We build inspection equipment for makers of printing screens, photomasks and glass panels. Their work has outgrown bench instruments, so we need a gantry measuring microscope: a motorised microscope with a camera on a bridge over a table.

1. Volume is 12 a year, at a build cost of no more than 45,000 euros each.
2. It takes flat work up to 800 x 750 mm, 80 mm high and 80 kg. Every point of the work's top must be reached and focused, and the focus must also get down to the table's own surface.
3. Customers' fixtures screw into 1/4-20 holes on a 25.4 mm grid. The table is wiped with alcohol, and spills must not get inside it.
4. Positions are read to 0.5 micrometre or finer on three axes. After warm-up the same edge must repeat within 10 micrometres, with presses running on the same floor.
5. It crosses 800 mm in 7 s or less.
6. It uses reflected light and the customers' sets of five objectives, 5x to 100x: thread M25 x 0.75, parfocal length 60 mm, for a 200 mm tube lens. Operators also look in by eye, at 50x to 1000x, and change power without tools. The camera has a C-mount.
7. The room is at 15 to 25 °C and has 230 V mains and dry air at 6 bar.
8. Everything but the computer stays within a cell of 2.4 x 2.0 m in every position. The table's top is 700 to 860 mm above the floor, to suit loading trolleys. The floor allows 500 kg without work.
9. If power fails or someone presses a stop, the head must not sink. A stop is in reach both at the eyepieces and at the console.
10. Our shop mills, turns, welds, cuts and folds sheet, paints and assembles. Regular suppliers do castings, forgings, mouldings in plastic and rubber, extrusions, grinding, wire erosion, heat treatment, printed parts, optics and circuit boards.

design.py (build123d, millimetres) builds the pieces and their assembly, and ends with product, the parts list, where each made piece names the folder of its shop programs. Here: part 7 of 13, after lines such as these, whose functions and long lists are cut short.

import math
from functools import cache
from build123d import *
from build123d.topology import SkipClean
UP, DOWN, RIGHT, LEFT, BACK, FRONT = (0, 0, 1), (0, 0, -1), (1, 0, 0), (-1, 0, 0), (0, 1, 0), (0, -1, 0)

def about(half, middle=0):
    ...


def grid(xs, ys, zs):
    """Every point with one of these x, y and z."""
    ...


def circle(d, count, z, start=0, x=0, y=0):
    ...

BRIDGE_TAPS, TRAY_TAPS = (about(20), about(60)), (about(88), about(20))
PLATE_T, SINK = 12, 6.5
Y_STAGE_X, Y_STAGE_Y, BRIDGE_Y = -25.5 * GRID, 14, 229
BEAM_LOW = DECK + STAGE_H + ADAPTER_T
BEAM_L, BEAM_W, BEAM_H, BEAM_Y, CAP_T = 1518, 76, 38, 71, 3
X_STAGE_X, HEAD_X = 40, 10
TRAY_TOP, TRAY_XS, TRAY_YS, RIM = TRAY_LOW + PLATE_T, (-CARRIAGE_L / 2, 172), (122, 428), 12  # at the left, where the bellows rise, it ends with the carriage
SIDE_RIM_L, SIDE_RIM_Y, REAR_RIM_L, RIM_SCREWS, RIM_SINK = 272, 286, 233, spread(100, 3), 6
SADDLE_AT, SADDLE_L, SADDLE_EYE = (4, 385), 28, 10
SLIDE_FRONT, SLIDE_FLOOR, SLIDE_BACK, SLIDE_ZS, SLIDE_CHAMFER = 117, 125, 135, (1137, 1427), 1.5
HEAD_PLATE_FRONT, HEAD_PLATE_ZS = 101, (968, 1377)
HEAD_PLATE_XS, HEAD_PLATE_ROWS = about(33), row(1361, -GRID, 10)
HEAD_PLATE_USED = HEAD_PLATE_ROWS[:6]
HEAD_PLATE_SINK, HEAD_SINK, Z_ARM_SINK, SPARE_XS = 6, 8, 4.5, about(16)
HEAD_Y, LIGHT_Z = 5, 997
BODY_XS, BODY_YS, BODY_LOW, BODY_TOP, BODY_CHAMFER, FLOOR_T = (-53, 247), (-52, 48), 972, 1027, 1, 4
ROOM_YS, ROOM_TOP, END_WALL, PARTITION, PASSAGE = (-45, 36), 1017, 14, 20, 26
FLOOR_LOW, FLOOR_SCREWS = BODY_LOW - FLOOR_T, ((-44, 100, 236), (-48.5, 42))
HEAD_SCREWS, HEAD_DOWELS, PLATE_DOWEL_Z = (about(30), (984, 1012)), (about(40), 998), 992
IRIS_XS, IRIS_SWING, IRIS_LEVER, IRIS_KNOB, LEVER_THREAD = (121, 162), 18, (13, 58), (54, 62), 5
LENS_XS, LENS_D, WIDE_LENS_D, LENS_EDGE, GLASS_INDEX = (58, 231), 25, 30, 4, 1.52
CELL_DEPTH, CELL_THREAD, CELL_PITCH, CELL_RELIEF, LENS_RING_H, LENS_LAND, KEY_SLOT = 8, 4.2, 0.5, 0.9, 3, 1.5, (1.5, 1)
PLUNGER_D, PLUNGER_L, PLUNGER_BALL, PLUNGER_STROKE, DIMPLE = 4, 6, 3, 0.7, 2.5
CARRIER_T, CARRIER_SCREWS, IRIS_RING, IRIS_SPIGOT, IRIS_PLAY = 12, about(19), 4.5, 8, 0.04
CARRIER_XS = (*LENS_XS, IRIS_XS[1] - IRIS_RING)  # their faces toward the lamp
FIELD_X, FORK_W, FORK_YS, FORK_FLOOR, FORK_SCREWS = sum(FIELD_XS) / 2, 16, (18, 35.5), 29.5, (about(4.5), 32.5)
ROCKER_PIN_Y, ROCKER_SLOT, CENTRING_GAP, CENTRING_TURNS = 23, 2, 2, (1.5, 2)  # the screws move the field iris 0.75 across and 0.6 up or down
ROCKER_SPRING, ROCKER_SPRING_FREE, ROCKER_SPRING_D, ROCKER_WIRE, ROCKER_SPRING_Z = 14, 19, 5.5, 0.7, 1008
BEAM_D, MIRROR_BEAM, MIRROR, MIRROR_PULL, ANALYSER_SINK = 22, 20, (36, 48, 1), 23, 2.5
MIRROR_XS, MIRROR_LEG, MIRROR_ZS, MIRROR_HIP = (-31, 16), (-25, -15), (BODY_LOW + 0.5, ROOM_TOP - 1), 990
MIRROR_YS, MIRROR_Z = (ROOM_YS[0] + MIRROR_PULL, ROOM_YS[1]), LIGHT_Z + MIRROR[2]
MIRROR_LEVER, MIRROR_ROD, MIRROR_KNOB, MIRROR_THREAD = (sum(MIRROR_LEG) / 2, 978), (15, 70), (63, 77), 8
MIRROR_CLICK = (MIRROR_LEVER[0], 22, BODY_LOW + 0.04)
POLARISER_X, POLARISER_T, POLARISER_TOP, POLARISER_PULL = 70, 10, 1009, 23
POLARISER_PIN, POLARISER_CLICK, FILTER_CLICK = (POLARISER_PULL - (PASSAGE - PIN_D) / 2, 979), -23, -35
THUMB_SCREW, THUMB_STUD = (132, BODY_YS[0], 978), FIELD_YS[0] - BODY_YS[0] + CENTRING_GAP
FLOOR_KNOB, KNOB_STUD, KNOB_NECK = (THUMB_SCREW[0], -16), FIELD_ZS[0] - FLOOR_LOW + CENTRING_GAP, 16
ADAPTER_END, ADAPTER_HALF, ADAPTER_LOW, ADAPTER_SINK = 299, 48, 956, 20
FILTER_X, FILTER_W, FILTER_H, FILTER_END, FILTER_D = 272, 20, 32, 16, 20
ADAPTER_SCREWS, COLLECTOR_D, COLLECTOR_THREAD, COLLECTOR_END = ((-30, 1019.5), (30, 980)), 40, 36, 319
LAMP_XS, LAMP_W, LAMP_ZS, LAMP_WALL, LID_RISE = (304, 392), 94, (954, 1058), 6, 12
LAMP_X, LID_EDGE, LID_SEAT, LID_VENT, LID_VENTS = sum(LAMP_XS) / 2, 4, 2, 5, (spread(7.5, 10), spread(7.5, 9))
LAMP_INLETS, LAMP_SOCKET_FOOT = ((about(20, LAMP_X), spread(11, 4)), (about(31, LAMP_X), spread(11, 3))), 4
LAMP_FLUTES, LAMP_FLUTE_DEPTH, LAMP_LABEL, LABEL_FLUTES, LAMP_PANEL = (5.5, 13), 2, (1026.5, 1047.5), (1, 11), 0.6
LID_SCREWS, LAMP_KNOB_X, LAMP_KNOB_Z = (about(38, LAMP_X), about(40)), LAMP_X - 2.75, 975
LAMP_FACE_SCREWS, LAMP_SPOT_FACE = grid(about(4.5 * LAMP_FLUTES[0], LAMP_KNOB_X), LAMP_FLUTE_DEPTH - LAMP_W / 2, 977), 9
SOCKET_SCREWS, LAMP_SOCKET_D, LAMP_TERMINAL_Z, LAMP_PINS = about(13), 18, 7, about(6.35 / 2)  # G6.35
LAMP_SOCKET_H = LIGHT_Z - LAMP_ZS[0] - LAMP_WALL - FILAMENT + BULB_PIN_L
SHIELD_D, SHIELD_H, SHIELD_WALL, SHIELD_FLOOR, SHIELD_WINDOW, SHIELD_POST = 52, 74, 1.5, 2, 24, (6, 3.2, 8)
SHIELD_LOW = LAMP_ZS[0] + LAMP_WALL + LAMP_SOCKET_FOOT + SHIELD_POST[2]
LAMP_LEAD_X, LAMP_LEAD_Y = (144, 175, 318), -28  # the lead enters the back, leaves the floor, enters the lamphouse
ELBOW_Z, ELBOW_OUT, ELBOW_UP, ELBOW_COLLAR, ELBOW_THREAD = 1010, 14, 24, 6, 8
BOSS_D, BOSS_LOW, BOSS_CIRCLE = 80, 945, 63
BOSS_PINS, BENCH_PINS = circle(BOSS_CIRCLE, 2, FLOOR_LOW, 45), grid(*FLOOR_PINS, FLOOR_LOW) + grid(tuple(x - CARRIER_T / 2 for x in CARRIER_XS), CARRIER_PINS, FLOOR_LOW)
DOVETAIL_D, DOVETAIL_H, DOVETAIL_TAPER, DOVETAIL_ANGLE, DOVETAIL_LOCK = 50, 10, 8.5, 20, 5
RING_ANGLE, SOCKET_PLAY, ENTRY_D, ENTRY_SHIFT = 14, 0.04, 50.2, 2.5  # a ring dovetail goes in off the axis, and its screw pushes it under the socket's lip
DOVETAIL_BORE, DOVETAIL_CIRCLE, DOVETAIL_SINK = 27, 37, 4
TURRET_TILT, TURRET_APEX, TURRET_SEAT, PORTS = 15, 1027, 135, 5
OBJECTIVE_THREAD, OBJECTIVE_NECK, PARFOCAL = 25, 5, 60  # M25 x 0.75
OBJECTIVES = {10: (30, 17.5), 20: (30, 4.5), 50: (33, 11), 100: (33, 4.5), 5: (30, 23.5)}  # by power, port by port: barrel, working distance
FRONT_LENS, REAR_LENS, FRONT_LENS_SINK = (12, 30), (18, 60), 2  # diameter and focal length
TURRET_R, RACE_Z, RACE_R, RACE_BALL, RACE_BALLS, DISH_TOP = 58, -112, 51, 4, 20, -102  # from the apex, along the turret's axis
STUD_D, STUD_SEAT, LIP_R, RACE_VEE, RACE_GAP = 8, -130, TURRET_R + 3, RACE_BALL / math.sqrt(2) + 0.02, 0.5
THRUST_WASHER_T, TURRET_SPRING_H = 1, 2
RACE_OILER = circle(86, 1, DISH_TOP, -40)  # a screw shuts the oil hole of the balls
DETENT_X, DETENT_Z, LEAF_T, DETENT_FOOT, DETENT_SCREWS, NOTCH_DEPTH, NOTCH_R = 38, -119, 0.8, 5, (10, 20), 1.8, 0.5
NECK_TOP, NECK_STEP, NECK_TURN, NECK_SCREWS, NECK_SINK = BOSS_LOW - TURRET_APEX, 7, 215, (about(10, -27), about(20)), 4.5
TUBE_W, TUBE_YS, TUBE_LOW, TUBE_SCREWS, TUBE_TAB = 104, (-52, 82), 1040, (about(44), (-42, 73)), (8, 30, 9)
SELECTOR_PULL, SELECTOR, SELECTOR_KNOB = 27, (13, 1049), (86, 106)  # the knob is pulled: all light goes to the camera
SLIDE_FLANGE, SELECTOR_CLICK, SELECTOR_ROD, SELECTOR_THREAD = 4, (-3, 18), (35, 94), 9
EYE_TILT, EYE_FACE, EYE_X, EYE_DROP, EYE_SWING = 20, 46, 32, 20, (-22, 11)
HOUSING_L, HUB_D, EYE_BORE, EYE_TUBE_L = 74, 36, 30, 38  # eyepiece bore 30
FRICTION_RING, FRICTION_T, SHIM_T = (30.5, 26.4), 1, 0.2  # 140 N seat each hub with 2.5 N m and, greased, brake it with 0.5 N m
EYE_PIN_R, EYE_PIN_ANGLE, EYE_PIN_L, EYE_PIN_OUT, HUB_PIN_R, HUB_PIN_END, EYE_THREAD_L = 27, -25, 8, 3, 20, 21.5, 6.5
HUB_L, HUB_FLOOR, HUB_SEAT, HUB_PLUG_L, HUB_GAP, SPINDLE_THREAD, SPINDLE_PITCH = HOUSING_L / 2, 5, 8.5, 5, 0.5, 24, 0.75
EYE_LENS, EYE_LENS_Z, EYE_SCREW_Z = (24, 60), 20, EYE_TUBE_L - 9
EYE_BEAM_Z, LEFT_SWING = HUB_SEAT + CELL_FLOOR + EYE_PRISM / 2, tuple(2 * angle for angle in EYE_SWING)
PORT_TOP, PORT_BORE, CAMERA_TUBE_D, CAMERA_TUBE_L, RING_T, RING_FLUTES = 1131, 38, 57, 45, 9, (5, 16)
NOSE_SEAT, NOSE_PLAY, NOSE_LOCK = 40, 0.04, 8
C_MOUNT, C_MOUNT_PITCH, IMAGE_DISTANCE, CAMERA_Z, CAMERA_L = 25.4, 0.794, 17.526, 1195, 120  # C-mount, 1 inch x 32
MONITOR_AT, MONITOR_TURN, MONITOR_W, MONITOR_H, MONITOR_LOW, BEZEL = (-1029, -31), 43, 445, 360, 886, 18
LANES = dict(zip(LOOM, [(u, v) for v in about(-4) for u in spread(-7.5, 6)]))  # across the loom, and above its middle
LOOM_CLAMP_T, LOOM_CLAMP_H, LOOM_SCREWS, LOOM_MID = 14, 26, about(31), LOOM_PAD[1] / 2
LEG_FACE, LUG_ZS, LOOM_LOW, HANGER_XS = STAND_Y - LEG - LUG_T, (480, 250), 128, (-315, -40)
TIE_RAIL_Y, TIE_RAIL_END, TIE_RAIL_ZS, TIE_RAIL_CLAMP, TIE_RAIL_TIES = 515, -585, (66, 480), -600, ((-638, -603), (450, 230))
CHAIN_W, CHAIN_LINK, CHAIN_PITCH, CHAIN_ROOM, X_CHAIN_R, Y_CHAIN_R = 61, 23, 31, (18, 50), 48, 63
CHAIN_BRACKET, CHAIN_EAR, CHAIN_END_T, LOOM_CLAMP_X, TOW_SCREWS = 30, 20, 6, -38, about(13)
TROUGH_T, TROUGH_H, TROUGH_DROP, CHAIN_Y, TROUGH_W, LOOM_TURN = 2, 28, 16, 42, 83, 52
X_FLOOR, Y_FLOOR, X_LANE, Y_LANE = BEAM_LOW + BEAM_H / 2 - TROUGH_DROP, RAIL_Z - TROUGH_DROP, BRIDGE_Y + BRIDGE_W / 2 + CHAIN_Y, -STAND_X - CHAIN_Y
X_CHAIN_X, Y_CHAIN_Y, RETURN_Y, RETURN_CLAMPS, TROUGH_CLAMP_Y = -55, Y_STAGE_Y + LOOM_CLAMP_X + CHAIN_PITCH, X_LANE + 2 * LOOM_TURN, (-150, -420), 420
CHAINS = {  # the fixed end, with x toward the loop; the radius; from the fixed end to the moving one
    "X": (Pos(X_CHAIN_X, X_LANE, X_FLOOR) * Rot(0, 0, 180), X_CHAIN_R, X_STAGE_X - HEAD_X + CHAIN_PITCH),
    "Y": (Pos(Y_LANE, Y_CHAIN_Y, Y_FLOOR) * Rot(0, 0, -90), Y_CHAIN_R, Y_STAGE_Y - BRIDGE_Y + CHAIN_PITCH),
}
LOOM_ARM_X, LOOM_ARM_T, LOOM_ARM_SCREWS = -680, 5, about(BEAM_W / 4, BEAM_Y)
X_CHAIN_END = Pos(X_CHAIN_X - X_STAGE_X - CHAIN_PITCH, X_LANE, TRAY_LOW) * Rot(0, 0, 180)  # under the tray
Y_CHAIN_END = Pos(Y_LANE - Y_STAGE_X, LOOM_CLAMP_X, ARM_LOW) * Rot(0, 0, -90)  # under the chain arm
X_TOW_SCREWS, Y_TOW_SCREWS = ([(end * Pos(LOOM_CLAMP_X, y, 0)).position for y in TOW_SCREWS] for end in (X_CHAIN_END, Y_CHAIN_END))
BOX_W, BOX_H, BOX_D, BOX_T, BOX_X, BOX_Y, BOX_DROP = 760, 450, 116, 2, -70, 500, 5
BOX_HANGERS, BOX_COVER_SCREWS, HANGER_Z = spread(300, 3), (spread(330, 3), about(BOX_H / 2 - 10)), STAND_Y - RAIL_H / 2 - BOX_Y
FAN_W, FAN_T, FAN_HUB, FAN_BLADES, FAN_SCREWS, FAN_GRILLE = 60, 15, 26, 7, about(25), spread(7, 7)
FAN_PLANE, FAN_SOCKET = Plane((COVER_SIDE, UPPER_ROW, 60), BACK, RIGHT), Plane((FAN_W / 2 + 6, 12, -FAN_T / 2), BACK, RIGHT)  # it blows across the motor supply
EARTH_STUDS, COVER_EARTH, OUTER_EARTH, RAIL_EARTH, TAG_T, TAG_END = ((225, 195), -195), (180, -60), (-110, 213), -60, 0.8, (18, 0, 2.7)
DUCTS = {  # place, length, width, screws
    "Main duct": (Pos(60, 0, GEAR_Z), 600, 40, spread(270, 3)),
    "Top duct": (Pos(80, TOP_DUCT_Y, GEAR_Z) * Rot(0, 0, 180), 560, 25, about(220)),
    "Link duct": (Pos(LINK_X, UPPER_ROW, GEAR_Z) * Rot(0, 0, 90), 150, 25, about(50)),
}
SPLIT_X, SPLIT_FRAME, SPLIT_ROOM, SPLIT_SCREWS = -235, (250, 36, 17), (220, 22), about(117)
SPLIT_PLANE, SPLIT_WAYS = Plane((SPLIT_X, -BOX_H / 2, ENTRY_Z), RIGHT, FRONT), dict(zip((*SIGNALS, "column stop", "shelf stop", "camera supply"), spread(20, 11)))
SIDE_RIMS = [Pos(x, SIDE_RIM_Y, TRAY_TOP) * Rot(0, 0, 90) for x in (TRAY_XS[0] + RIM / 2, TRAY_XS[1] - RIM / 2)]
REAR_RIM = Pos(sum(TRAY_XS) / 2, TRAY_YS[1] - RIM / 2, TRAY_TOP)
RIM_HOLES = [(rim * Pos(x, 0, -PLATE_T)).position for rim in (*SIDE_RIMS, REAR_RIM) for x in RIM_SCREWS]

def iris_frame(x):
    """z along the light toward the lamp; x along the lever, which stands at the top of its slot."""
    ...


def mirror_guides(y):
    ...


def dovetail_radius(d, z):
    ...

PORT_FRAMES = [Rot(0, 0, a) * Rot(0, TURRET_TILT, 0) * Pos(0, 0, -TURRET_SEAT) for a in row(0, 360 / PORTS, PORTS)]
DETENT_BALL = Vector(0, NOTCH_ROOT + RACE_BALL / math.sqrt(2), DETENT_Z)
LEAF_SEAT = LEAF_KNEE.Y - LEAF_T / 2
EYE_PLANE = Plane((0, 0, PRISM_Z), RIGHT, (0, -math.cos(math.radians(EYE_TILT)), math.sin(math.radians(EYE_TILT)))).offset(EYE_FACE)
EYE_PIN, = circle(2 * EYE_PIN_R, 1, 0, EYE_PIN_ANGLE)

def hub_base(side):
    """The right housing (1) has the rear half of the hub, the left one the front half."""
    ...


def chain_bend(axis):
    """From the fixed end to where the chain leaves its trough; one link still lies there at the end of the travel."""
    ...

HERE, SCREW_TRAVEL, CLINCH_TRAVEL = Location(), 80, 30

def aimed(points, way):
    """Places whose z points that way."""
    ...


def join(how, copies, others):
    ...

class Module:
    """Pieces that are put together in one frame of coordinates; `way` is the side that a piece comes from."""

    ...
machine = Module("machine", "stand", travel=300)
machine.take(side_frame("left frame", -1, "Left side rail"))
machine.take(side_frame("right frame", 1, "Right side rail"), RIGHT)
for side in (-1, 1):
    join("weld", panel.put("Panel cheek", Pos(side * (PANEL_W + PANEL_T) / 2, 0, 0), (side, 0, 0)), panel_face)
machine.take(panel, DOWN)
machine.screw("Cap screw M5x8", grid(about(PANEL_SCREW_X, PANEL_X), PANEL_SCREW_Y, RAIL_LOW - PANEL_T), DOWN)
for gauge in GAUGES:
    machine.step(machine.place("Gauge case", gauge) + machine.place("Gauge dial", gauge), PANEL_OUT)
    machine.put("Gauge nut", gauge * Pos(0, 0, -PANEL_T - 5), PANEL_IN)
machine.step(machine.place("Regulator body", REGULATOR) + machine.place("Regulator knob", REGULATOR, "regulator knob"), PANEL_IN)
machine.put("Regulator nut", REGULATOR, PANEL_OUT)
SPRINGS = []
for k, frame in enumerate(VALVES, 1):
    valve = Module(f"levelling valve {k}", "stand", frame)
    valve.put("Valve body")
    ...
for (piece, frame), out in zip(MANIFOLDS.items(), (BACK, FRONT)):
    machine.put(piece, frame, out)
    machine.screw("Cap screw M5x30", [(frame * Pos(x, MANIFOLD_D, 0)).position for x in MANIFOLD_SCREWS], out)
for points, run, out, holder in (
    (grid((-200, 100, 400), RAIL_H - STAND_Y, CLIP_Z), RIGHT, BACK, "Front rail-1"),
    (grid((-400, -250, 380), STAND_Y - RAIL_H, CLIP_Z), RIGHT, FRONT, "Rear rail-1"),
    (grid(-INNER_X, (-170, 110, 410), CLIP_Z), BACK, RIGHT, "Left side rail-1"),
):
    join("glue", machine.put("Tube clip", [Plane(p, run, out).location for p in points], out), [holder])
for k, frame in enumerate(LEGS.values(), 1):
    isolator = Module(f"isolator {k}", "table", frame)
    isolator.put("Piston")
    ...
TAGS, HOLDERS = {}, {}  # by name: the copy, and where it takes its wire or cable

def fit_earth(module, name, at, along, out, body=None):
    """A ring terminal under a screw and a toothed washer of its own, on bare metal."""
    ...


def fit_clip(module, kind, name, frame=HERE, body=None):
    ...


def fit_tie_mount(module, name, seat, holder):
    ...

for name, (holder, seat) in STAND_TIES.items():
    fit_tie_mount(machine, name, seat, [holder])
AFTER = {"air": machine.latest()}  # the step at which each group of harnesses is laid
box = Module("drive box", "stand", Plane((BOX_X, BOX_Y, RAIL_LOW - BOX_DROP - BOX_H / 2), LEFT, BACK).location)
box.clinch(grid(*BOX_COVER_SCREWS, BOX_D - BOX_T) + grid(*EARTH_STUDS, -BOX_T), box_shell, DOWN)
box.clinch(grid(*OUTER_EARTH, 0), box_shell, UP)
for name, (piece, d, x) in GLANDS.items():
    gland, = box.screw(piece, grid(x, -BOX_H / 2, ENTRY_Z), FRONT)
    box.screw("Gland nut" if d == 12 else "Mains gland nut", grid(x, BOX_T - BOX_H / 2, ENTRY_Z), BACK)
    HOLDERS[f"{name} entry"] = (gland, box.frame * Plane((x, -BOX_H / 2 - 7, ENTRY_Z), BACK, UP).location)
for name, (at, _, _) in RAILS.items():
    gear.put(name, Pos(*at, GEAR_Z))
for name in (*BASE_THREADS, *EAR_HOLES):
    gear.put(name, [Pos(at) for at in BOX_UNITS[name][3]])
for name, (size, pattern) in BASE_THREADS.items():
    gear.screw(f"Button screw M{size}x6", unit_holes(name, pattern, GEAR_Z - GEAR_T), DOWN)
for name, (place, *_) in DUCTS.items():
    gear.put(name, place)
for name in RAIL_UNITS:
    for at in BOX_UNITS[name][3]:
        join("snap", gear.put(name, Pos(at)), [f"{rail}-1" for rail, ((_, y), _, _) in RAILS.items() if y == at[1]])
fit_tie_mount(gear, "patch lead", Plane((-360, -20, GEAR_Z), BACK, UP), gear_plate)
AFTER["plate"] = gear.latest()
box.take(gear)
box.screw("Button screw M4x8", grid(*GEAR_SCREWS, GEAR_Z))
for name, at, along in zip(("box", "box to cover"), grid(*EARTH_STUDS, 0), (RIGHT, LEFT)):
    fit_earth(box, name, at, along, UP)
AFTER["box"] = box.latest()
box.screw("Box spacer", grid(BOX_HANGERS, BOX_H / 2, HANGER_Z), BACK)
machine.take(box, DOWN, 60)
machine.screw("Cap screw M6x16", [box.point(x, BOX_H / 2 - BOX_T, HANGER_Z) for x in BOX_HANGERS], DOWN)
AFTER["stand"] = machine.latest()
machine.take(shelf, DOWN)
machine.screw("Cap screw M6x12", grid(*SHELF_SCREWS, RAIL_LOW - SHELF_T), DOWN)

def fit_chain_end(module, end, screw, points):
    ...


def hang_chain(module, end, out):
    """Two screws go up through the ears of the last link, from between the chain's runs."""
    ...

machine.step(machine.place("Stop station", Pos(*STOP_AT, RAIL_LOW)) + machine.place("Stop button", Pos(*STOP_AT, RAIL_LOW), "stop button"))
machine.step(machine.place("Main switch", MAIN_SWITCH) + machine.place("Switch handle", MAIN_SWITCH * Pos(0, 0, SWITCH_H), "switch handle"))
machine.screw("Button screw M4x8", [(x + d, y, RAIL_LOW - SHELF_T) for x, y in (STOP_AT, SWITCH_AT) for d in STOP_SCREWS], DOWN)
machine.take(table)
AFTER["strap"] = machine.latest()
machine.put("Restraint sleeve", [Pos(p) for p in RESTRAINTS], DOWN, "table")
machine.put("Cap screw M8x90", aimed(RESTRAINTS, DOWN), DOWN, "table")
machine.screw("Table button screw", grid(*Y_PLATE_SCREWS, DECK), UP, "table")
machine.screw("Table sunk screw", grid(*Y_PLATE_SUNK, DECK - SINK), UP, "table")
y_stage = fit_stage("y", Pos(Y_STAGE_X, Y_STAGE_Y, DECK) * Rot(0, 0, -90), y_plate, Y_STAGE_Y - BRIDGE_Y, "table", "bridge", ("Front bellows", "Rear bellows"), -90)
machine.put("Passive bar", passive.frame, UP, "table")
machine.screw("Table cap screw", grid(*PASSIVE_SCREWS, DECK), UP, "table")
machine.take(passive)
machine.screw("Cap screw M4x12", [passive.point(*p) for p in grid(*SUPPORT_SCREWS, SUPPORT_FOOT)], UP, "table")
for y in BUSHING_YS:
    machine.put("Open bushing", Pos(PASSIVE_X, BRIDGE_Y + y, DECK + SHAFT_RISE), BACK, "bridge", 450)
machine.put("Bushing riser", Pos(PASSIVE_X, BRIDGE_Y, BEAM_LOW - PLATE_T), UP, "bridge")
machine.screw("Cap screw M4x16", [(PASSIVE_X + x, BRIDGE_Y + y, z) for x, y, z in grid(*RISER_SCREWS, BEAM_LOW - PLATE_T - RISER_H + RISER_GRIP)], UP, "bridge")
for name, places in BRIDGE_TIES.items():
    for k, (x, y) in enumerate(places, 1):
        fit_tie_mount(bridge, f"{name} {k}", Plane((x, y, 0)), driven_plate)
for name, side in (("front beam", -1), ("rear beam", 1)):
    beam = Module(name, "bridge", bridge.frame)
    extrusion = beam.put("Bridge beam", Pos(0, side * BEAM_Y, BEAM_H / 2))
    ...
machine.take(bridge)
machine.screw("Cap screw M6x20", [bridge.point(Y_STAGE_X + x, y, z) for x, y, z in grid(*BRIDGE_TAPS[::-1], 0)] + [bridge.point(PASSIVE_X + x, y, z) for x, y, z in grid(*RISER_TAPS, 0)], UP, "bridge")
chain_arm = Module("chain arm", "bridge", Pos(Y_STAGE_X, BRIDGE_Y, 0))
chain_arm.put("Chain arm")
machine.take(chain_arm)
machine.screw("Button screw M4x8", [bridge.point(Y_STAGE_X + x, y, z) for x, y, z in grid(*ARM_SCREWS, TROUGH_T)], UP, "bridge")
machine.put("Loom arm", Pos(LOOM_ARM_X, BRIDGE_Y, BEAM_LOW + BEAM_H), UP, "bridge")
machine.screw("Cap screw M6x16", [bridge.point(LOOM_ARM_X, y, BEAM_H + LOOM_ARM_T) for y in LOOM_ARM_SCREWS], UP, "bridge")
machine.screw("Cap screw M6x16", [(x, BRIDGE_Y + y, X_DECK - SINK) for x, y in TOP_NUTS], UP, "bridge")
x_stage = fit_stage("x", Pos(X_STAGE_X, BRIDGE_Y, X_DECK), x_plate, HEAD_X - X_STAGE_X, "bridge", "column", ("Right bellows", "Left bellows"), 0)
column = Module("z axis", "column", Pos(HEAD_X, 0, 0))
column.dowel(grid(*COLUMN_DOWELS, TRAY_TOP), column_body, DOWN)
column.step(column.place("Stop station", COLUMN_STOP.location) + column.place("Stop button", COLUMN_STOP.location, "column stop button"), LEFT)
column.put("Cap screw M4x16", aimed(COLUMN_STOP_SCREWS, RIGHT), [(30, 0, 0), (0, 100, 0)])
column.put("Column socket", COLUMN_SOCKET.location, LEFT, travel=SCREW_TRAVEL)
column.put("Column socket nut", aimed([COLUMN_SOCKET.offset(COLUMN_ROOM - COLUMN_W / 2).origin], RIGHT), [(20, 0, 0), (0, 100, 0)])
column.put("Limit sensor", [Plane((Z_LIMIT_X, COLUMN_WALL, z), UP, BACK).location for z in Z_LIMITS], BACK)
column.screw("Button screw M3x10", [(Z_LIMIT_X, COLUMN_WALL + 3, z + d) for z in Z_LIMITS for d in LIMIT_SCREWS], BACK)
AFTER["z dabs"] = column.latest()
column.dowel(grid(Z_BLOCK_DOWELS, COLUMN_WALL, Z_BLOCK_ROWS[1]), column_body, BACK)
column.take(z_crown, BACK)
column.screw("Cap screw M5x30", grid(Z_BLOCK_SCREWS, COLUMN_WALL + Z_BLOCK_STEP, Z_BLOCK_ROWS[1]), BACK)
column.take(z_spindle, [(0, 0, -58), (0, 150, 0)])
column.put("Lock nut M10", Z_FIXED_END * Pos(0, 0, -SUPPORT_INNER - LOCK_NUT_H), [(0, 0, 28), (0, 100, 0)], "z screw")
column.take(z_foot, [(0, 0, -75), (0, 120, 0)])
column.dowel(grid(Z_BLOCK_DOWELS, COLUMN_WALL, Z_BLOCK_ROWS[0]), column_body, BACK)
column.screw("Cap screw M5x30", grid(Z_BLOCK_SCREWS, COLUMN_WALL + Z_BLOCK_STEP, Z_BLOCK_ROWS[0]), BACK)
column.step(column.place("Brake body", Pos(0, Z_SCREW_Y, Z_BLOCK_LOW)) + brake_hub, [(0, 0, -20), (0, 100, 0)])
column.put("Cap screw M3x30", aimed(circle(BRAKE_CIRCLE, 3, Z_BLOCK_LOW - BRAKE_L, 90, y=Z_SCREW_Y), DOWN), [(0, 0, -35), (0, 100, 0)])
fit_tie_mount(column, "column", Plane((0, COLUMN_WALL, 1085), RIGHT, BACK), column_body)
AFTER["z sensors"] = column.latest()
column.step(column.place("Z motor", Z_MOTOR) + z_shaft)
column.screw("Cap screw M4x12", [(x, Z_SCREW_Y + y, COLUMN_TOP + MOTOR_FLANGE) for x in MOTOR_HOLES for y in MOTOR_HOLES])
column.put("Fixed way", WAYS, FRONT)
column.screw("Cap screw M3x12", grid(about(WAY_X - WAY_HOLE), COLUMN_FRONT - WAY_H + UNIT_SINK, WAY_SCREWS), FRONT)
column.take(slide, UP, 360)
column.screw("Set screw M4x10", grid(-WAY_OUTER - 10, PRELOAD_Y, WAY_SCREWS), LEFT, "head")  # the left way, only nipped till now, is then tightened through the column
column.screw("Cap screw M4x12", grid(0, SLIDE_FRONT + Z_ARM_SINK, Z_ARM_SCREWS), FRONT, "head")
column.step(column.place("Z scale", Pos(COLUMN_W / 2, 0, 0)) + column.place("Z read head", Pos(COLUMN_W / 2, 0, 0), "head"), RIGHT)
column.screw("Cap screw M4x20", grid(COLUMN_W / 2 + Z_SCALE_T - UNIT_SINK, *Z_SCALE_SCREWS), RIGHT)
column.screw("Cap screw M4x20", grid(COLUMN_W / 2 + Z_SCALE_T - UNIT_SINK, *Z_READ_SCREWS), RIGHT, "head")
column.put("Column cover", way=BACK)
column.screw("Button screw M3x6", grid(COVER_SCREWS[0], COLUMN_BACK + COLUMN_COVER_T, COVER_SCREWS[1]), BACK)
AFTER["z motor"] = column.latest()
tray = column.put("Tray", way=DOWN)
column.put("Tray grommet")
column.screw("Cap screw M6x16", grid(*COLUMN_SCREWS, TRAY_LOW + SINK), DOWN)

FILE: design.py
column.put("Side rim", SIDE_RIMS, BACK, travel=SIDE_RIM_L + 50)
column.put("Rear rim", REAR_RIM)
column.screw("Cap screw M4x12", [p + Vector(0, 0, RIM_SINK) for p in RIM_HOLES], DOWN)
join("glue", column.put("Cable saddle", Pos(*SADDLE_AT, TRAY_TOP)), tray)
fit_chain_end(column, X_CHAIN_END, "Cap screw M4x12", [p + (0, 0, PLATE_T - RIM_SINK) for p in X_TOW_SCREWS])
machine.take(column)
machine.screw("Cap screw M6x16", [(HEAD_X + x, BRIDGE_Y + y, z) for x, y, z in grid(*TRAY_TAPS, TRAY_TOP - SINK)], UP, "column")
hang_chain(column, X_CHAIN_END, BACK)

# ---- Illuminator
head = Module("optical head", "head", Pos(HEAD_X, HEAD_Y, 0))
CLICKS = {}


def in_beam(x, y=0, way=RIGHT):
    return Plane((x, y, LIGHT_Z), BACK, way).location


def fit_lens(module, glasses, retainer, mouth, turned_over=False):
    """mouth: the cell's opening, with z pointing out of it."""
    out, seat, rim = tuple(mouth.z_axis.direction), mouth * Pos(0, 0, -CELL_DEPTH), mouth * Pos(0, 0, LENS_EDGE - CELL_DEPTH)
    module.step([module.place(piece, rim * Rot(180, 0, 0) if turned_over else seat)[0] for piece in glasses], out)
    module.put(retainer, rim, out)

def fit_plunger(module, holder, name, tip, out, way):
    """A spring plunger whose ball looks `out` and clicks into the dimples of what it slides on."""
    at, = aimed([tip], out)
    body = module.place("Plunger body", at)
    module.step(body + module.place("Plunger ball", at * Pos(0, 0, PLUNGER_STROKE - PLUNGER_BALL / 2), f"{name} click"), way)
    join("press", body, holder)
    CLICKS[name] = (module.body, module.point(*tip), module.way(out))


def fit_dovetail(module, seat):
    out = tuple(-seat.z_axis.direction)
    module.put("Ring dovetail", seat, out)
    module.screw("Cap screw M3x12", [(seat * Pos(p)).position for p in circle(DOVETAIL_CIRCLE, 3, DOVETAIL_SINK - DOVETAIL_H)], out)


def lock_screw(d, length):
    """From the axis to the outer end of an M4 set screw whose tip bears on a dovetail."""
    return dovetail_radius(d, DOVETAIL_LOCK + 1.5) + length


illuminator = head.put("Illuminator body")
polariser = Module("polariser", "polariser", head.frame)
slider = polariser.put("Polariser slider", Pos(POLARISER_X, 0, 0))
join("glue", slider, polariser.put("Polariser glass", in_beam(POLARISER_X + POLARISER_T / 2 - 3.04, POLARISER_PULL), RIGHT))
join("press", slider, polariser.screw("Slider stop pin", grid(POLARISER_X - 1, *POLARISER_PIN), RIGHT))
fit_plunger(polariser, slider, "polariser", (POLARISER_X, POLARISER_CLICK, BODY_LOW + 0.04), DOWN, DOWN)
head.take(polariser, DOWN)
splitter = Module("mirror slide", "mirror", head.frame)
mirror_block = splitter.put("Mirror block")
for y, inward, out in zip(MIRROR_YS, (BACK, FRONT), (FRONT, BACK)):
    join("press", splitter.put("Guide bush", aimed(mirror_guides(y), inward), out), mirror_block)
fit_plunger(splitter, mirror_block, "mirror", MIRROR_CLICK, DOWN, DOWN)
join("glue", mirror_block, splitter.put("Half mirror", Pos(0, MIRROR_PULL / 2, MIRROR_Z) * Rot(0, -45, 0), RIGHT))
join("glue", mirror_block, splitter.put("Analyser glass", Pos(0, MIRROR_PULL, MIRROR_ZS[1] - ANALYSER_SINK)))
head.take(splitter, DOWN)
join("glue", head.put("Mirror guide", aimed(mirror_guides(0), FRONT), FRONT), illuminator)  # the bushes hold them parallel while the compound sets
for piece in ("Mirror rod", "Mirror knob"):
    head.screw(piece, grid(MIRROR_LEVER[0], 0, MIRROR_LEVER[1]), FRONT, "mirror")
bench = Module("optical bench", "head", head.frame)
bench_floor = bench.put("Illuminator floor")
join("press", bench.screw("Bench pin", BENCH_PINS) + bench.screw("Bench pin", [(x, y, BODY_LOW) for x, y, _ in BOSS_PINS], DOWN), bench_floor)
bench.put("Floor grommet", Pos(LAMP_LEAD_X[1], LAMP_LEAD_Y, FLOOR_LOW), DOWN)
bench.put("Turret boss", way=DOWN)
bench.screw("Button screw M4x10", circle(BOSS_CIRCLE, 4, BODY_LOW))
IRISES = dict(zip(("field iris", "aperture iris"), IRIS_XS))


def fit_iris(module, name, side):
    """The iris comes from that side, spigot first."""
    x, frame = IRISES[name], iris_frame(IRISES[name])
    module.step(module.place("Iris body", frame * Rot(90 - 90 * side, 0, 0)) + module.place("Iris ring", frame, name), (side, 0, 0))
    module.screw("Set screw M3x5", grid(x - side * (IRIS_RING + IRIS_SPIGOT / 2), 0, LIGHT_Z + (LENS_D - IRIS_PLAY) / 2 + 5))


centring = Module("field iris", "iris rocker", head.frame)
centring.put("Iris rocker")
fit_iris(centring, "field iris", -1)
ROCKER_SEATS = grid(FIELD_X, (FORK_FLOOR - ROCKER_SPRING, FORK_FLOOR), ROCKER_SPRING_Z)
spring, = centring.screw("Rocker spring", ROCKER_SEATS[:1], BACK, "head")
SPRINGS.append({"copy": spring, "from": ["head", head.point(*ROCKER_SEATS[1])], "to": ["iris rocker", head.point(*ROCKER_SEATS[0])]})
join("press", centring.put("Rocker fork", way=BACK, body="head"), centring.screw("Rocker pin", grid(FIELD_X - FORK_W / 2, ROCKER_PIN_Y, LIGHT_Z), RIGHT, "head"))
bench.take(centring)
bench.screw("Button screw M3x10", [(FIELD_X + x, y, z) for x, y, z in grid(*FORK_SCREWS, FLOOR_LOW)], DOWN)
for name, x in zip(("field lens", "relay lens", "aperture iris"), CARRIER_XS):
    optic = Module(name, "head", head.frame)
    optic.put("Iris carrier" if name in IRISES else "Optic carrier", Pos(x, 0, 0))
    if name in IRISES:
        fit_iris(optic, name, 1)
    else:
        fit_lens(optic, [name.capitalize()], "Lens ring 25", in_beam(x))
    bench.take(optic)
    bench.screw("Button screw M3x10", grid(x - CARRIER_T / 2, CARRIER_SCREWS, FLOOR_LOW), DOWN)
fit_tie_mount(head, "lamp lead", Plane((LAMP_LEAD_X[1] + 3, 5, ROOM_TOP), FRONT, DOWN), ["Illuminator body-1"])
AFTER["lamp"], = head.put("Head socket", Pos(LAMP_LEAD_X[0], BODY_YS[1], ELBOW_Z), BACK)
head.take(bench, DOWN)
head.screw("Button screw M3x10", grid(*FLOOR_SCREWS, FLOOR_LOW), DOWN)
for name, x in IRISES.items():
    lever = iris_frame(x) * Rot(0, 90, 0)
    for piece in ("Iris lever", "Iris knob"):
        head.put(piece, lever, tuple(lever.z_axis.direction), name)
head.screw("Thumb screw", [Vector(THUMB_SCREW) - (0, CENTRING_GAP, 0)], FRONT, "thumb screw")
head.screw("Floor knob", grid(*FLOOR_KNOB, FLOOR_LOW - CENTRING_GAP), DOWN, "floor knob")
bracket = Module("head bracket", "head", column.frame)
spacer = bracket.put("Head bracket")
for y, z, out in ((HEAD_Y + BODY_YS[1], HEAD_DOWELS[1], FRONT), (HEAD_PLATE_FRONT, PLATE_DOWEL_Z, BACK)):
    bracket.dowel(grid(HEAD_DOWELS[0], y, z), spacer, out)
head.take(bracket, BACK)
head.put("Head plate", Pos(0, -HEAD_Y, 0), BACK)
head.screw("Cap screw M6x65", grid(HEAD_SCREWS[0], SLIDE_FRONT - HEAD_SINK - HEAD_Y, HEAD_SCREWS[1]), BACK)

# ---- Lamphouse
adapter = Module("lamp adapter", "head", head.frame)
fit_plunger(adapter, adapter.put("Lamp adapter"), "filter", (FILTER_X - FILTER_W / 2, FILTER_CLICK, LIGHT_Z), RIGHT, LEFT)
head.take(adapter, RIGHT)
head.screw("Cap screw M4x40", [(ADAPTER_END - ADAPTER_SINK, y, z) for y, z in ADAPTER_SCREWS], RIGHT)
holder = Module("filter holder", "filter", head.frame)
join("glue", holder.put("Filter holder", Pos(FILTER_X, 0, LIGHT_Z)), holder.put("Daylight filter", in_beam(FILTER_X), RIGHT))
head.take(holder, FRONT)
head.steps[-1]["aside"] = {f"Plunger ball-{len(CLICKS)}": [-PLUNGER_STROKE, 0, 0]}
lamp = Module("lamphouse", "head", head.frame)
LAMP_FLOOR = LAMP_ZS[0] + LAMP_WALL
lamp.put("Collector tube", in_beam(0))
fit_lens(lamp, ["Heat filter"], "Lens ring 25", in_beam(ADAPTER_END - DOVETAIL_H, way=LEFT))
fit_lens(lamp, ["Collector lens"], "Lens ring 30", in_beam(COLLECTOR_END), turned_over=True)  # its flat side looks at the lamp
lamp.put("Lamphouse", way=RIGHT)
lamp.put("Lamphouse grommet", Pos(LAMP_LEAD_X[2], LAMP_LEAD_Y, LAMP_ZS[0]), DOWN)
lamp_socket = lamp.put("Lamp socket", Pos(LAMP_X, 0, LAMP_FLOOR))
lamp.put("Shield post", [Pos(LAMP_X, y, LAMP_FLOOR + LAMP_SOCKET_FOOT) for y in SOCKET_SCREWS])
lamp.put("Lamp shield", Pos(LAMP_X, 0, SHIELD_LOW))
lamp.put("Cap screw M3x20", [Pos(LAMP_X, y, SHIELD_LOW + SHIELD_FLOOR) for y in SOCKET_SCREWS])
join("press", lamp.put("Halogen lamp", Pos(LAMP_X, 0, LAMP_FLOOR + LAMP_SOCKET_H)), lamp_socket)  # sprung contacts grip its pins
lamp.put("Lamphouse lid")
lamp.screw("Cap screw M3x8", grid(*LID_SCREWS, LAMP_ZS[1] + LID_SEAT))
lamp.screw("Button screw M5x6", grid(LAMP_KNOB_X, LAMP_FLUTE_DEPTH - LAMP_W / 2, LAMP_KNOB_Z), FRONT)
lamp.screw("Button screw M3x6", LAMP_FACE_SCREWS, FRONT)
head.take(lamp, RIGHT)
for side in (-1, 1):
    head.screw("Set screw M4x25", grid(ADAPTER_END - DOVETAIL_LOCK, side * lock_screw(COLLECTOR_D, 25), LIGHT_Z), (0, side, 0))

# ---- Turret
turret = Module("turret", "head", head.frame * Pos(0, 0, TURRET_APEX) * Rot(0, -TURRET_TILT, 0))
UPRIGHT = Rot(0, TURRET_TILT, 0)
join("glue", turret.put("Fixed dish"), turret.put("Upper race", way=DOWN))
turret.put("Turret neck", UPRIGHT)
turret.screw("Cap screw M4x12", grid(*NECK_SCREWS, RACE_Z + RACE_GAP + NECK_SINK), DOWN)
fit_dovetail(turret, UPRIGHT * Pos(0, 0, NECK_TOP) * Rot(180, 0, 0))
turret.put("Detent block")
turret.screw("Button screw M3x10", grid(DETENT_X, DETENT_SCREWS, DISH_TOP + DETENT_FOOT))
turret.screw("Button screw M3x6", RACE_OILER)
turret.put("Race ball", [Pos(p) for p in circle(2 * RACE_R, RACE_BALLS, RACE_Z)], DOWN)
turret.put("Ball spacer", Pos(0, 0, RACE_Z), DOWN)
rotor = Module("turning dish", "turret", turret.frame)
join("glue", rotor.put("Turning dish"), rotor.put("Index ring"))  # bonded in a jig that sets each vee to its port
turret.take(rotor, DOWN)
turret.put("Thrust washer", Pos(0, 0, STUD_SEAT - THRUST_WASHER_T), DOWN)
turret.put("Turret spring", Pos(0, 0, STUD_SEAT - THRUST_WASHER_T - TURRET_SPRING_H), DOWN)
turret.put("Turret stud", way=DOWN)
turret.put("Detent ball", Pos(DETENT_BALL), BACK)
turret.put("Detent leaf", way=BACK)
turret.screw("Button screw M3x6", grid(about(4, DETENT_X), LEAF_SEAT + LEAF_T, DETENT_Z), BACK)
for port, (power, (_, distance)) in zip(PORT_FRAMES, OBJECTIVES.items()):
    heights = {f"Objective {power}x": 0, "Objective front lens": distance - PARFOCAL + FRONT_LENS_SINK, "Objective rear lens": -LENS_EDGE}
    turret.step([turret.place(piece, port * Pos(0, 0, z), "turret")[0] for piece, z in heights.items()], tuple(port.position.normalized()))
head.take(turret, [(-ENTRY_SHIFT, 0, 0), (0, 0, -150)])
head.screw("Set screw M4x10", grid(-lock_screw(DOVETAIL_D, 10), 0, BOSS_LOW + DOVETAIL_LOCK), LEFT)
machine.take(head, FRONT)
machine.screw("Cap screw M5x16", [column.point(*p) for p in grid(HEAD_PLATE_XS, HEAD_PLATE_FRONT + HEAD_PLATE_SINK, HEAD_PLATE_USED)], FRONT, "head")

# ---- Trinocular tube and camera
tube = Module("trinocular tube", "head", head.frame)
tube.put("Tube base")
fit_lens(tube, ["Tube lens crown", "Tube lens flint"], "Lens ring 30", Pos(0, 0, TUBE_LOW))
fit_dovetail(tube, Pos(0, 0, BODY_TOP))
selector = Module("prism slide", "selector", head.frame * Pos(SELECTOR_PULL, 0, 0))
prism_slide = selector.put("Prism slide")
join("glue", prism_slide, selector.put("Roof prism"))
fit_plunger(selector, prism_slide, "selector", (*SELECTOR_CLICK, TUBE_LOW + 0.04), DOWN, DOWN)
tube.take(selector)
tube_body = tube.put("Tube body")
tube.screw("Cap screw M3x16", grid(*TUBE_SCREWS, BODY_TOP + 4), DOWN)
for piece in ("Selector rod", "Selector knob"):
    tube.screw(piece, grid(0, *SELECTOR), RIGHT, "selector")
eyes = Module("binocular", "head", head.frame * EYE_PLANE.location)
eyes.steps = tube.steps
join("press", eyes.put("Eye stop pin", Pos(EYE_PIN) * Pos(0, 0, EYE_PIN_OUT - EYE_PIN_L)), tube_body)


def fit_prism(piece, holder, housing, body, at, toward, turn=HERE):
    """The prism is cemented in its cell, and the cell in the housing once the images coincide."""
    cell = Module(f"{body} {holder.lower()}", body, eyes.frame * Plane(at, toward, UP).location)
    join("glue", cell.put(holder), housing + cell.put(piece, turn))
    eyes.take(cell)


# The splitter cube sends half of the light to the right eye; a mirror turns the rest to the left one, so that both look through as much glass.
for piece, body, carrier, side in (("Right prism housing", "right eye", "head", 1), ("Left prism housing", "left eye", "right eye", -1)):
    eye, hub = Vector(side * EYE_X, -EYE_DROP), Vector(0, 0, hub_base(side) + EYE_BEAM_Z)
    housing = eyes.put(piece, body=body)
    eyes.put("Hub shim", Pos(0, 0, hub_base(side) + HUB_FLOOR), body=body)
    eyes.put("Friction washer", Pos(0, 0, hub_base(side) + HUB_FLOOR + SHIM_T), body=carrier)
    eyes.put("Eye spindle", Pos(0, 0, hub_base(side)), body=carrier)
    fit_prism("Splitter cube" if side > 0 else "Eye mirror", "Hub cell", housing, body, hub, eye, Rot(0, 180, 0))
    fit_prism("Eye prism", "Prism cell", housing, body, hub + eye, -eye, Rot(180, 0, 0))
    join("press", eyes.put("Hub plug" if side > 0 else "Hub cap", Pos(0, 0, hub_base(side) + HUB_L), body=body), housing)
    if side > 0:
        join("press", eyes.screw("Eye stop pin", grid(EYE_PIN_L - HUB_PIN_END, 0, HUB_FLOOR / 2), LEFT, body), housing)
EYE_SEATS = {body: Pos(side * EYE_X, -EYE_DROP, HOUSING_L) for body, side in (("right eye", 1), ("left eye", -1))}
for body, seat in EYE_SEATS.items():
    mouth = seat * Pos(0, 0, EYE_TUBE_L)
    eyes.put("Eyepiece tube", seat, UP, body)
    eyes.step(eyes.place("Eyepiece", mouth, body) + eyes.place("Dioptre ring", mouth, f"{body} dioptre") + eyes.place("Eye lens", mouth * Pos(0, 0, EYE_LENS_Z), f"{body} dioptre"))
    eyes.screw("Set screw M3x5", [(seat * Pos(0, -EYE_BORE / 2 - 4.98, EYE_SCREW_Z)).position], FRONT, body)
camera_tube = Module("camera tube", "head", head.frame * Pos(0, 0, PORT_TOP))
camera_tube.put("Camera tube")
fit_lens(camera_tube, ["Camera lens crown", "Camera lens flint"], "Lens ring 25", Pos(0, 0, -DOVETAIL_H) * Rot(180, 0, 0), turned_over=True)
tube.take(camera_tube)
tube.screw("Set screw M4x10", grid(0, lock_screw(PORT_BORE, 10), PORT_TOP - DOVETAIL_LOCK), BACK)
camera = Module("camera", "head", head.frame)
camera.put("Camera nose", Pos(0, 0, CAMERA_Z))
camera.put("Focus lock ring", Pos(0, 0, PORT_TOP + CAMERA_TUBE_L), DOWN)
camera.step(camera.place("Camera", Pos(0, 0, CAMERA_Z)) + camera.place("Camera sensor", Pos(0, 0, CAMERA_Z + IMAGE_DISTANCE)))
tube.take(camera)
tube.screw("Set screw M4x6", grid(0, (NOSE_PLAY - NOSE_SEAT) / 2 - 6, PORT_TOP + CAMERA_TUBE_L - NOSE_LOCK), FRONT)
machine.take(tube, [(0, -ENTRY_SHIFT, 0), (0, 0, 30), (0, -400, 0)])
machine.screw("Set screw M4x25", [head.point(0, -lock_screw(DOVETAIL_D, 25), BODY_TOP - DOVETAIL_LOCK)], FRONT, "head")

# ---- Monitor
MONITOR = Pos(*MONITOR_AT) * Rot(0, 0, MONITOR_TURN)
machine.step([copy for piece in ("Monitor stand", "Monitor", "Monitor screen", "Screen cushion") for copy in machine.place(piece, MONITOR)])
join("rests", ["Monitor stand-1"], ["Shelf-1"])
machine.put("Lamp plug", head.frame * Pos(LAMP_LEAD_X[0], BODY_YS[1], ELBOW_Z), [(0, 15, 0), (0, 0, 100)], "head")
AFTER["machine"] = machine.latest()


# ---- The cables are laid; then their clamps and clips are shut, and the drive box is closed
def chain_loop(axis):
    """The two corners of a chain's bend, from its upper run to its lower one."""
    fixed_end, radius, _ = CHAINS[axis]
    return [(*(fixed_end * Pos(chain_bend(axis) + radius, 0, CHAIN_LINK / 2 + z)).position, radius) for z in (2 * radius, 0)]


X_TOW, Y_TOW = ((module.frame * end * Pos(LOOM_CLAMP_X, 0, -CHAIN_END_T - LOOM_MID)).position for module, end in ((column, X_CHAIN_END), (chain_arm, Y_CHAIN_END)))
X_LOW, Y_LOW, LOOM_HIGH = X_FLOOR + LOOM_MID, Y_FLOOR + LOOM_MID, BEAM_LOW + BEAM_H + LOOM_ARM_T + LOOM_MID
LEG_RUN, RAIL_RUN, BOX_RUN = LEG_FACE - LOOM_MID, TIE_RAIL_Y - LOOM_MID, BOX_Y - BOX_T + LOOM_MID

LOOM_WAY = [  # the loom's middle line: its corners with their radii, and its clamps with their bodies and the sides that their seats look to
    ("x tow", X_TOW, "column", DOWN), *chain_loop("X"), ("x fixed", (X_CHAIN_X - LOOM_CLAMP_X, X_LANE, X_LOW), "bridge", UP),
    *[(LOOM_TURN - 5, y, X_LOW, LOOM_TURN) for y in (X_LANE, RETURN_Y)], *[(f"return {k}", (x, RETURN_Y, X_LOW), "bridge", UP) for k, x in enumerate(RETURN_CLAMPS, 1)],
    (-460, RETURN_Y, X_LOW, 150), (-620, RETURN_Y, LOOM_HIGH, 150), ("arm", (LOOM_ARM_X, RETURN_Y, LOOM_HIGH), "bridge", UP),
    (Y_LANE, RETURN_Y, LOOM_HIGH, LOOM_TURN), (Y_LANE, 392, LOOM_HIGH, 50), (Y_LANE, 353, Y_TOW.Z, 50),
    ("y tow", Y_TOW, "bridge", DOWN), *chain_loop("Y"), ("y fixed", (Y_LANE, Y_CHAIN_Y - LOOM_CLAMP_X, Y_LOW), "stand", UP), ("trough end", (Y_LANE, TROUGH_CLAMP_Y, Y_LOW), "stand", UP),
    (Y_LANE, LEG_RUN, Y_LOW, 50), *[(f"leg {k}", (Y_LANE, LEG_RUN, z), "stand", FRONT) for k, z in enumerate(LUG_ZS, 1)], (Y_LANE, LEG_RUN, LOOM_LOW, 55),
    (-680, LEG_RUN, LOOM_LOW, 150), (-630, RAIL_RUN, LOOM_LOW, 150), ("tie rail", (TIE_RAIL_CLAMP, RAIL_RUN, LOOM_LOW), "stand", FRONT),
    (-520, RAIL_RUN, LOOM_LOW, 500), (-400, BOX_RUN, LOOM_LOW, 500), *[(f"box {k}", (x, BOX_RUN, LOOM_LOW), "stand", BACK) for k, x in enumerate(HANGER_XS, 1)],
]


def loom_sections():
    """Each corner or clamp with its point, the loom's way before and after it, and the ways across the lanes and across the layers."""
    points = [Vector(item[1] if isinstance(item[0], str) else item[:3]) for item in LOOM_WAY]
    ways, lanes, layers = [(b - a).normalized() for a, b in zip(points, points[1:])], Vector(BACK), Vector(UP)
    for item, point, before, after in zip(LOOM_WAY, points, ways[:1] + ways, ways + ways[-1:]):
        yield item, point, before, after, lanes, layers
        mitre = (before + after).normalized()
        lanes, layers = (v - mitre * (2 * v.dot(mitre)) for v in (lanes, layers))


PADS = {}
for item, point, along, _, lanes, layers in loom_sections():
    if isinstance(item[0], str):
        name, _, body, out = item
        seat = Plane(point - Vector(out) * LOOM_MID, along, out)
        way = [tuple(Vector(out) * 40), tuple(Vector(BACK if name[0] == "x" else LEFT) * 150)] if name[-3:] in ("tow", "xed") else out  # between a chain's runs, from the side
        PADS[name], = machine.put("Loom pad", Plane(point, lanes.cross(layers), layers).location, way, body, SCREW_TRAVEL)
        machine.put("Loom clamp", seat.location, way, body, SCREW_TRAVEL)
        machine.put("Cap screw M4x30", aimed([seat.from_local_coords((0, y, LOOM_CLAMP_H)) for y in LOOM_SCREWS], out), way, body, SCREW_TRAVEL)
for kind, name, frame, body in (("head", "head", column.frame, "head"), ("column", "camera", column.frame, "column"), ("tray", "tray", column.frame, "column"), ("shelf", "shelf", HERE, "stand")):
    fit_clip(machine, kind, name, frame, body)
ENTRY = box.frame * SPLIT_PLANE.location
machine.step(machine.place("Entry frame", ENTRY) + machine.place("Entry grommets", ENTRY), DOWN, SCREW_TRAVEL)
for piece, z, way in (("Cap screw M4x25", SPLIT_FRAME[2], DOWN), ("Stiff nut", -BOX_T, UP)):
    machine.screw(piece, [(ENTRY * Pos(x, 0, z)).position for x in SPLIT_SCREWS], way)
HOLDERS |= {f"{name} entry": ("Entry grommets-1", ENTRY * Plane((x, 0, SPLIT_FRAME[2] / 2), DOWN, RIGHT).location) for name, x in SPLIT_WAYS.items()}
for name, (place, *_) in DUCTS.items():
    join("snap", machine.put(f"{name} lid", box.frame * place, BACK), [f"{name}-1"])
box_cover = Module("drive box cover", "stand", box.frame)
box_cover.clinch(grid(*COVER_EARTH, BOX_D + BOX_T), box_cover.put("Drive box cover"), UP)
box_cover.put("Fan", FAN_PLANE.location, LEFT)
for piece, z, way in (("Cap screw M4x25", BOX_T, RIGHT), ("Stiff nut", -FAN_T, LEFT)):
    box_cover.screw(piece, [FAN_PLANE.from_local_coords(p) for p in grid(FAN_SCREWS, FAN_SCREWS, z)], way)
fit_earth(box_cover, "cover", (*COVER_EARTH, BOX_D), RIGHT, DOWN)
machine.take(box_cover, BACK)
machine.screw("Button screw M4x8", [box.point(*p) for p in grid(*BOX_COVER_SCREWS, BOX_D + BOX_T)], BACK)



HARNESSES = []
STAND_OUT = {"M12": 40, "M8": 30, "RJ45": 22, "HDMI": 30, "C13": 44, "pluggable": 10, "JST": 2.8, "spade": 12, "ferrule": 5}  # from a socket's mouth to the cable
ELBOW_PLUG = (20, 25)  # an angled M12 plug: out of the socket, and aside
PAIR_COLOURS = ("white", "brown", "green", "yellow", "grey", "pink", "blue", "red", "black", "violet", "grey-pink", "red-blue", "white-green", "brown-green")  # DIN 47100
FOUR_COLOURS = ("brown", "white", "blue", "black")  # pins 1 to 4 of an M8 or M12 plug
MAINS_COLOURS = {"L": "brown", "N": "blue", "PE": "green-yellow"}
MOTOR_AMPS, LAMP_AMPS, BRAKE_AMPS, SIGNAL_AMPS = 2.8, 4.2, 0.3, 0.02


def listed(v, digits=2):
    return [round(c, digits) for c in (v.position if isinstance(v, Location) else Vector(v))]


def mouth_at(at, out, frame=HERE):
    return frame * Plane(at, z_dir=out).location


def bent(corners, radius):
    """The length of a way with rounded corners, and points on its bends. A corner's fourth number is a radius of its own."""
    points, radii = zip(*[(Vector(x, y, z), own[0] if own else radius) for x, y, z, *own in corners])
    legs = [b - a for a, b in zip(points, points[1:])]
    halves = [math.radians(a.get_angle(b)) / 2 for a, b in zip(legs, legs[1:])]
    needs = [0, *[r * math.tan(half) for r, half in zip(radii[1:], halves)], 0]
    room = [min(1, leg.length / max(a + b, 1e-6)) for leg, a, b in zip(legs, needs, needs[1:])]
    length, marks = sum(leg.length for leg in legs), []
    for k, half in enumerate(halves, 1):
        if half > 0.005:
            lead, before, after = needs[k] * min(room[k - 1:k + 1]), legs[k - 1].normalized(), legs[k].normalized()
            length -= 2 * lead * (1 - half / math.tan(half))
            marks += [points[k] - before * lead, points[k] + (after - before).normalized() * (lead * math.tan(half / 2)), points[k] + after * lead]
    return length, [a for a, b in zip(marks, [*marks[1:], points[-1]]) if min((a - b).length, (a - points[0]).length) > 1.5]


class Harness:
    """Its ends and holds, the runs between them, and the wires and cables in these."""

    def __init__(self, name, after):
        self.ends, self.holds, self.runs, self.wires, self.cables, self.stations = {}, {}, [], [], [], {}
        HARNESSES.append({"name": name, "after": AFTER[after], "ends": self.ends, "holds": self.holds, "runs": self.runs, "wires": self.wires, "cables": self.cables})

    def end(self, name, on, by, mouth, **more):
        """The mouth's z points out of the socket, and its x along the pins."""
        at, out = mouth.position, mouth.z_axis.direction
        pins = out.cross(Vector(more["exit"])) if "exit" in more else mouth.x_axis.direction
        self.ends[name] = {**({"on": on} if on else {}), "by": by, "at": listed(at), "out": listed(out, 4), "row": listed(pins, 4), **more}
        if "exit" in more:
            at, out = at + out * ELBOW_PLUG[0] + Vector(more["exit"]) * ELBOW_PLUG[1], Vector(more["exit"])
        elif "drawn" not in more:
            at += out * STAND_OUT.get(by.split()[0], 0)
        self.stations[name] = (at, out, out)
        return name

    def board(self, name, ref, tail, out):
        self.ends[name] = {"board": "Interface board-1", "ref": ref, "keyed": "a printed sleeve names its socket, which lies straight over the cable's entry"}
        self.stations[name] = (Vector(box.point(*tail)), *[Vector(box.way(out))] * 2)
        return name

    def hold(self, name, at, along, frame=HERE, among=None, **by):
        """`along` is the way that the runs are laid through it."""
        place = mouth_at(at, along, frame)
        (self.holds if among is None else among)[name] = {**by, "at": listed(place), "along": listed(place.z_axis.direction, 4)}
        self.stations[name] = (place.position, place.z_axis.direction, -place.z_axis.direction)
        return name

    def strip(self, name, at, along, frame=HERE, **more):
        return self.hold(name, at, along, frame, self.ends, by="strip", **more)

    def grip(self, name, holder, turn=1):
        copy, place = HOLDERS[holder]
        return self.hold(name, (0, 0, 0), (turn, 0, 0), place, by=copy)

    def mount(self, name, holder, d, turn=1):
        copy, place = HOLDERS[holder]
        return self.hold(name, (0, 0, d / 2), (turn, 0, 0), place, tie=copy)

    def run(self, *way, radius, spare=0, **more):
        """Ends, holds and corners in turn. A bare number is a corner that far from the end or hold beside it."""
        stops = [k for k, item in enumerate(way) if isinstance(item, str)]
        for i, j in zip(stops, stops[1:]):
            (start, leaving, _), (end, _, coming) = self.stations[way[i]], self.stations[way[j]]
            corners = [item if not isinstance(item, (int, float)) else end + coming * item if k == j - 1 else start + leaving * item for k, item in enumerate(way[i + 1:j], i + 1)]
            length, marks = bent([start, *corners, end], radius)
            self.runs.append({"via": [way[i], round(length + spare, 1), *map(listed, marks), way[j]], **more, **({"chain": True} if way[i].endswith("tow") else {})})

    def cable(self, kind, start, end, cores=(), **more):
        """Each core: net, pin at the start, pin at the end, colour, amps."""
        self.cables.append({"kind": kind[0], "d": kind[1], "from": start, "to": end, **more, **({"cores": [[net, str(a), str(b), colour, amps] for net, a, b, colour, amps in cores]} if cores else {})})

    def lane(self, name, first, last):
        """The holds and corners of a cable's own lane in the loom, from one clamp to another."""
        way, (u, v), clamps = [], LANES[name], [item[0] for item in LOOM_WAY]
        for item, point, before, after, lanes, layers in list(loom_sections())[clamps.index(first):clamps.index(last) + 1]:
            side, mitre = lanes * u + layers * v, (before + after).normalized()
            if isinstance(item[0], str):
                way.append(self.hold(f"{name} at {item[0]}", point + side, -before if item[0].endswith("fixed") else before, by=PADS[item[0]]))
            else:
                way.append((*(point + side - before * (side.dot(mitre) / before.dot(mitre))), item[3] - side.dot((after - before * after.dot(before)).normalized())))
        return way

    def at(self, name):
        return self.stations[name][0]


def net_tag(name):
    return name.upper().replace(" ", "_")


def four_cores(nets, amps):
    return [(net, k, k, colour, amps) for k, (net, colour) in enumerate(zip(nets, FOUR_COLOURS), 1)]


def motor_cores(axis):
    return four_cores([f"{axis.upper()}_{phase}{pole}" for phase in "AB" for pole in "+-"], MOTOR_AMPS)


def stop_cores(before, after):
    """The two channels come from one stop button, and go on to the next."""
    return four_cores([f"STOP{channel}_{link}" for channel in (1, 2) for link in (before, after)], 0.05)


def paired_cores(nets):
    return [(net, k, k, colour, BRAKE_AMPS if "BRAKE" in net else 0.12 if k < 3 else SIGNAL_AMPS) for k, (net, colour) in enumerate(zip(nets, PAIR_COLOURS), 1)]


def encoder_cores(name):
    return paired_cores(["+5V", "GND", *[f"{net_tag(name)}_{line}{pole}" for line in "ABI" for pole in "+-"]])


def limit_nets(axis):
    return ["+24V", "GND", *[f"{axis.upper()}_LIMITS_{end}_IN" for end in ("LOW", "HIGH")], *["BRAKE+", "BRAKE-"] * (axis == "z")]
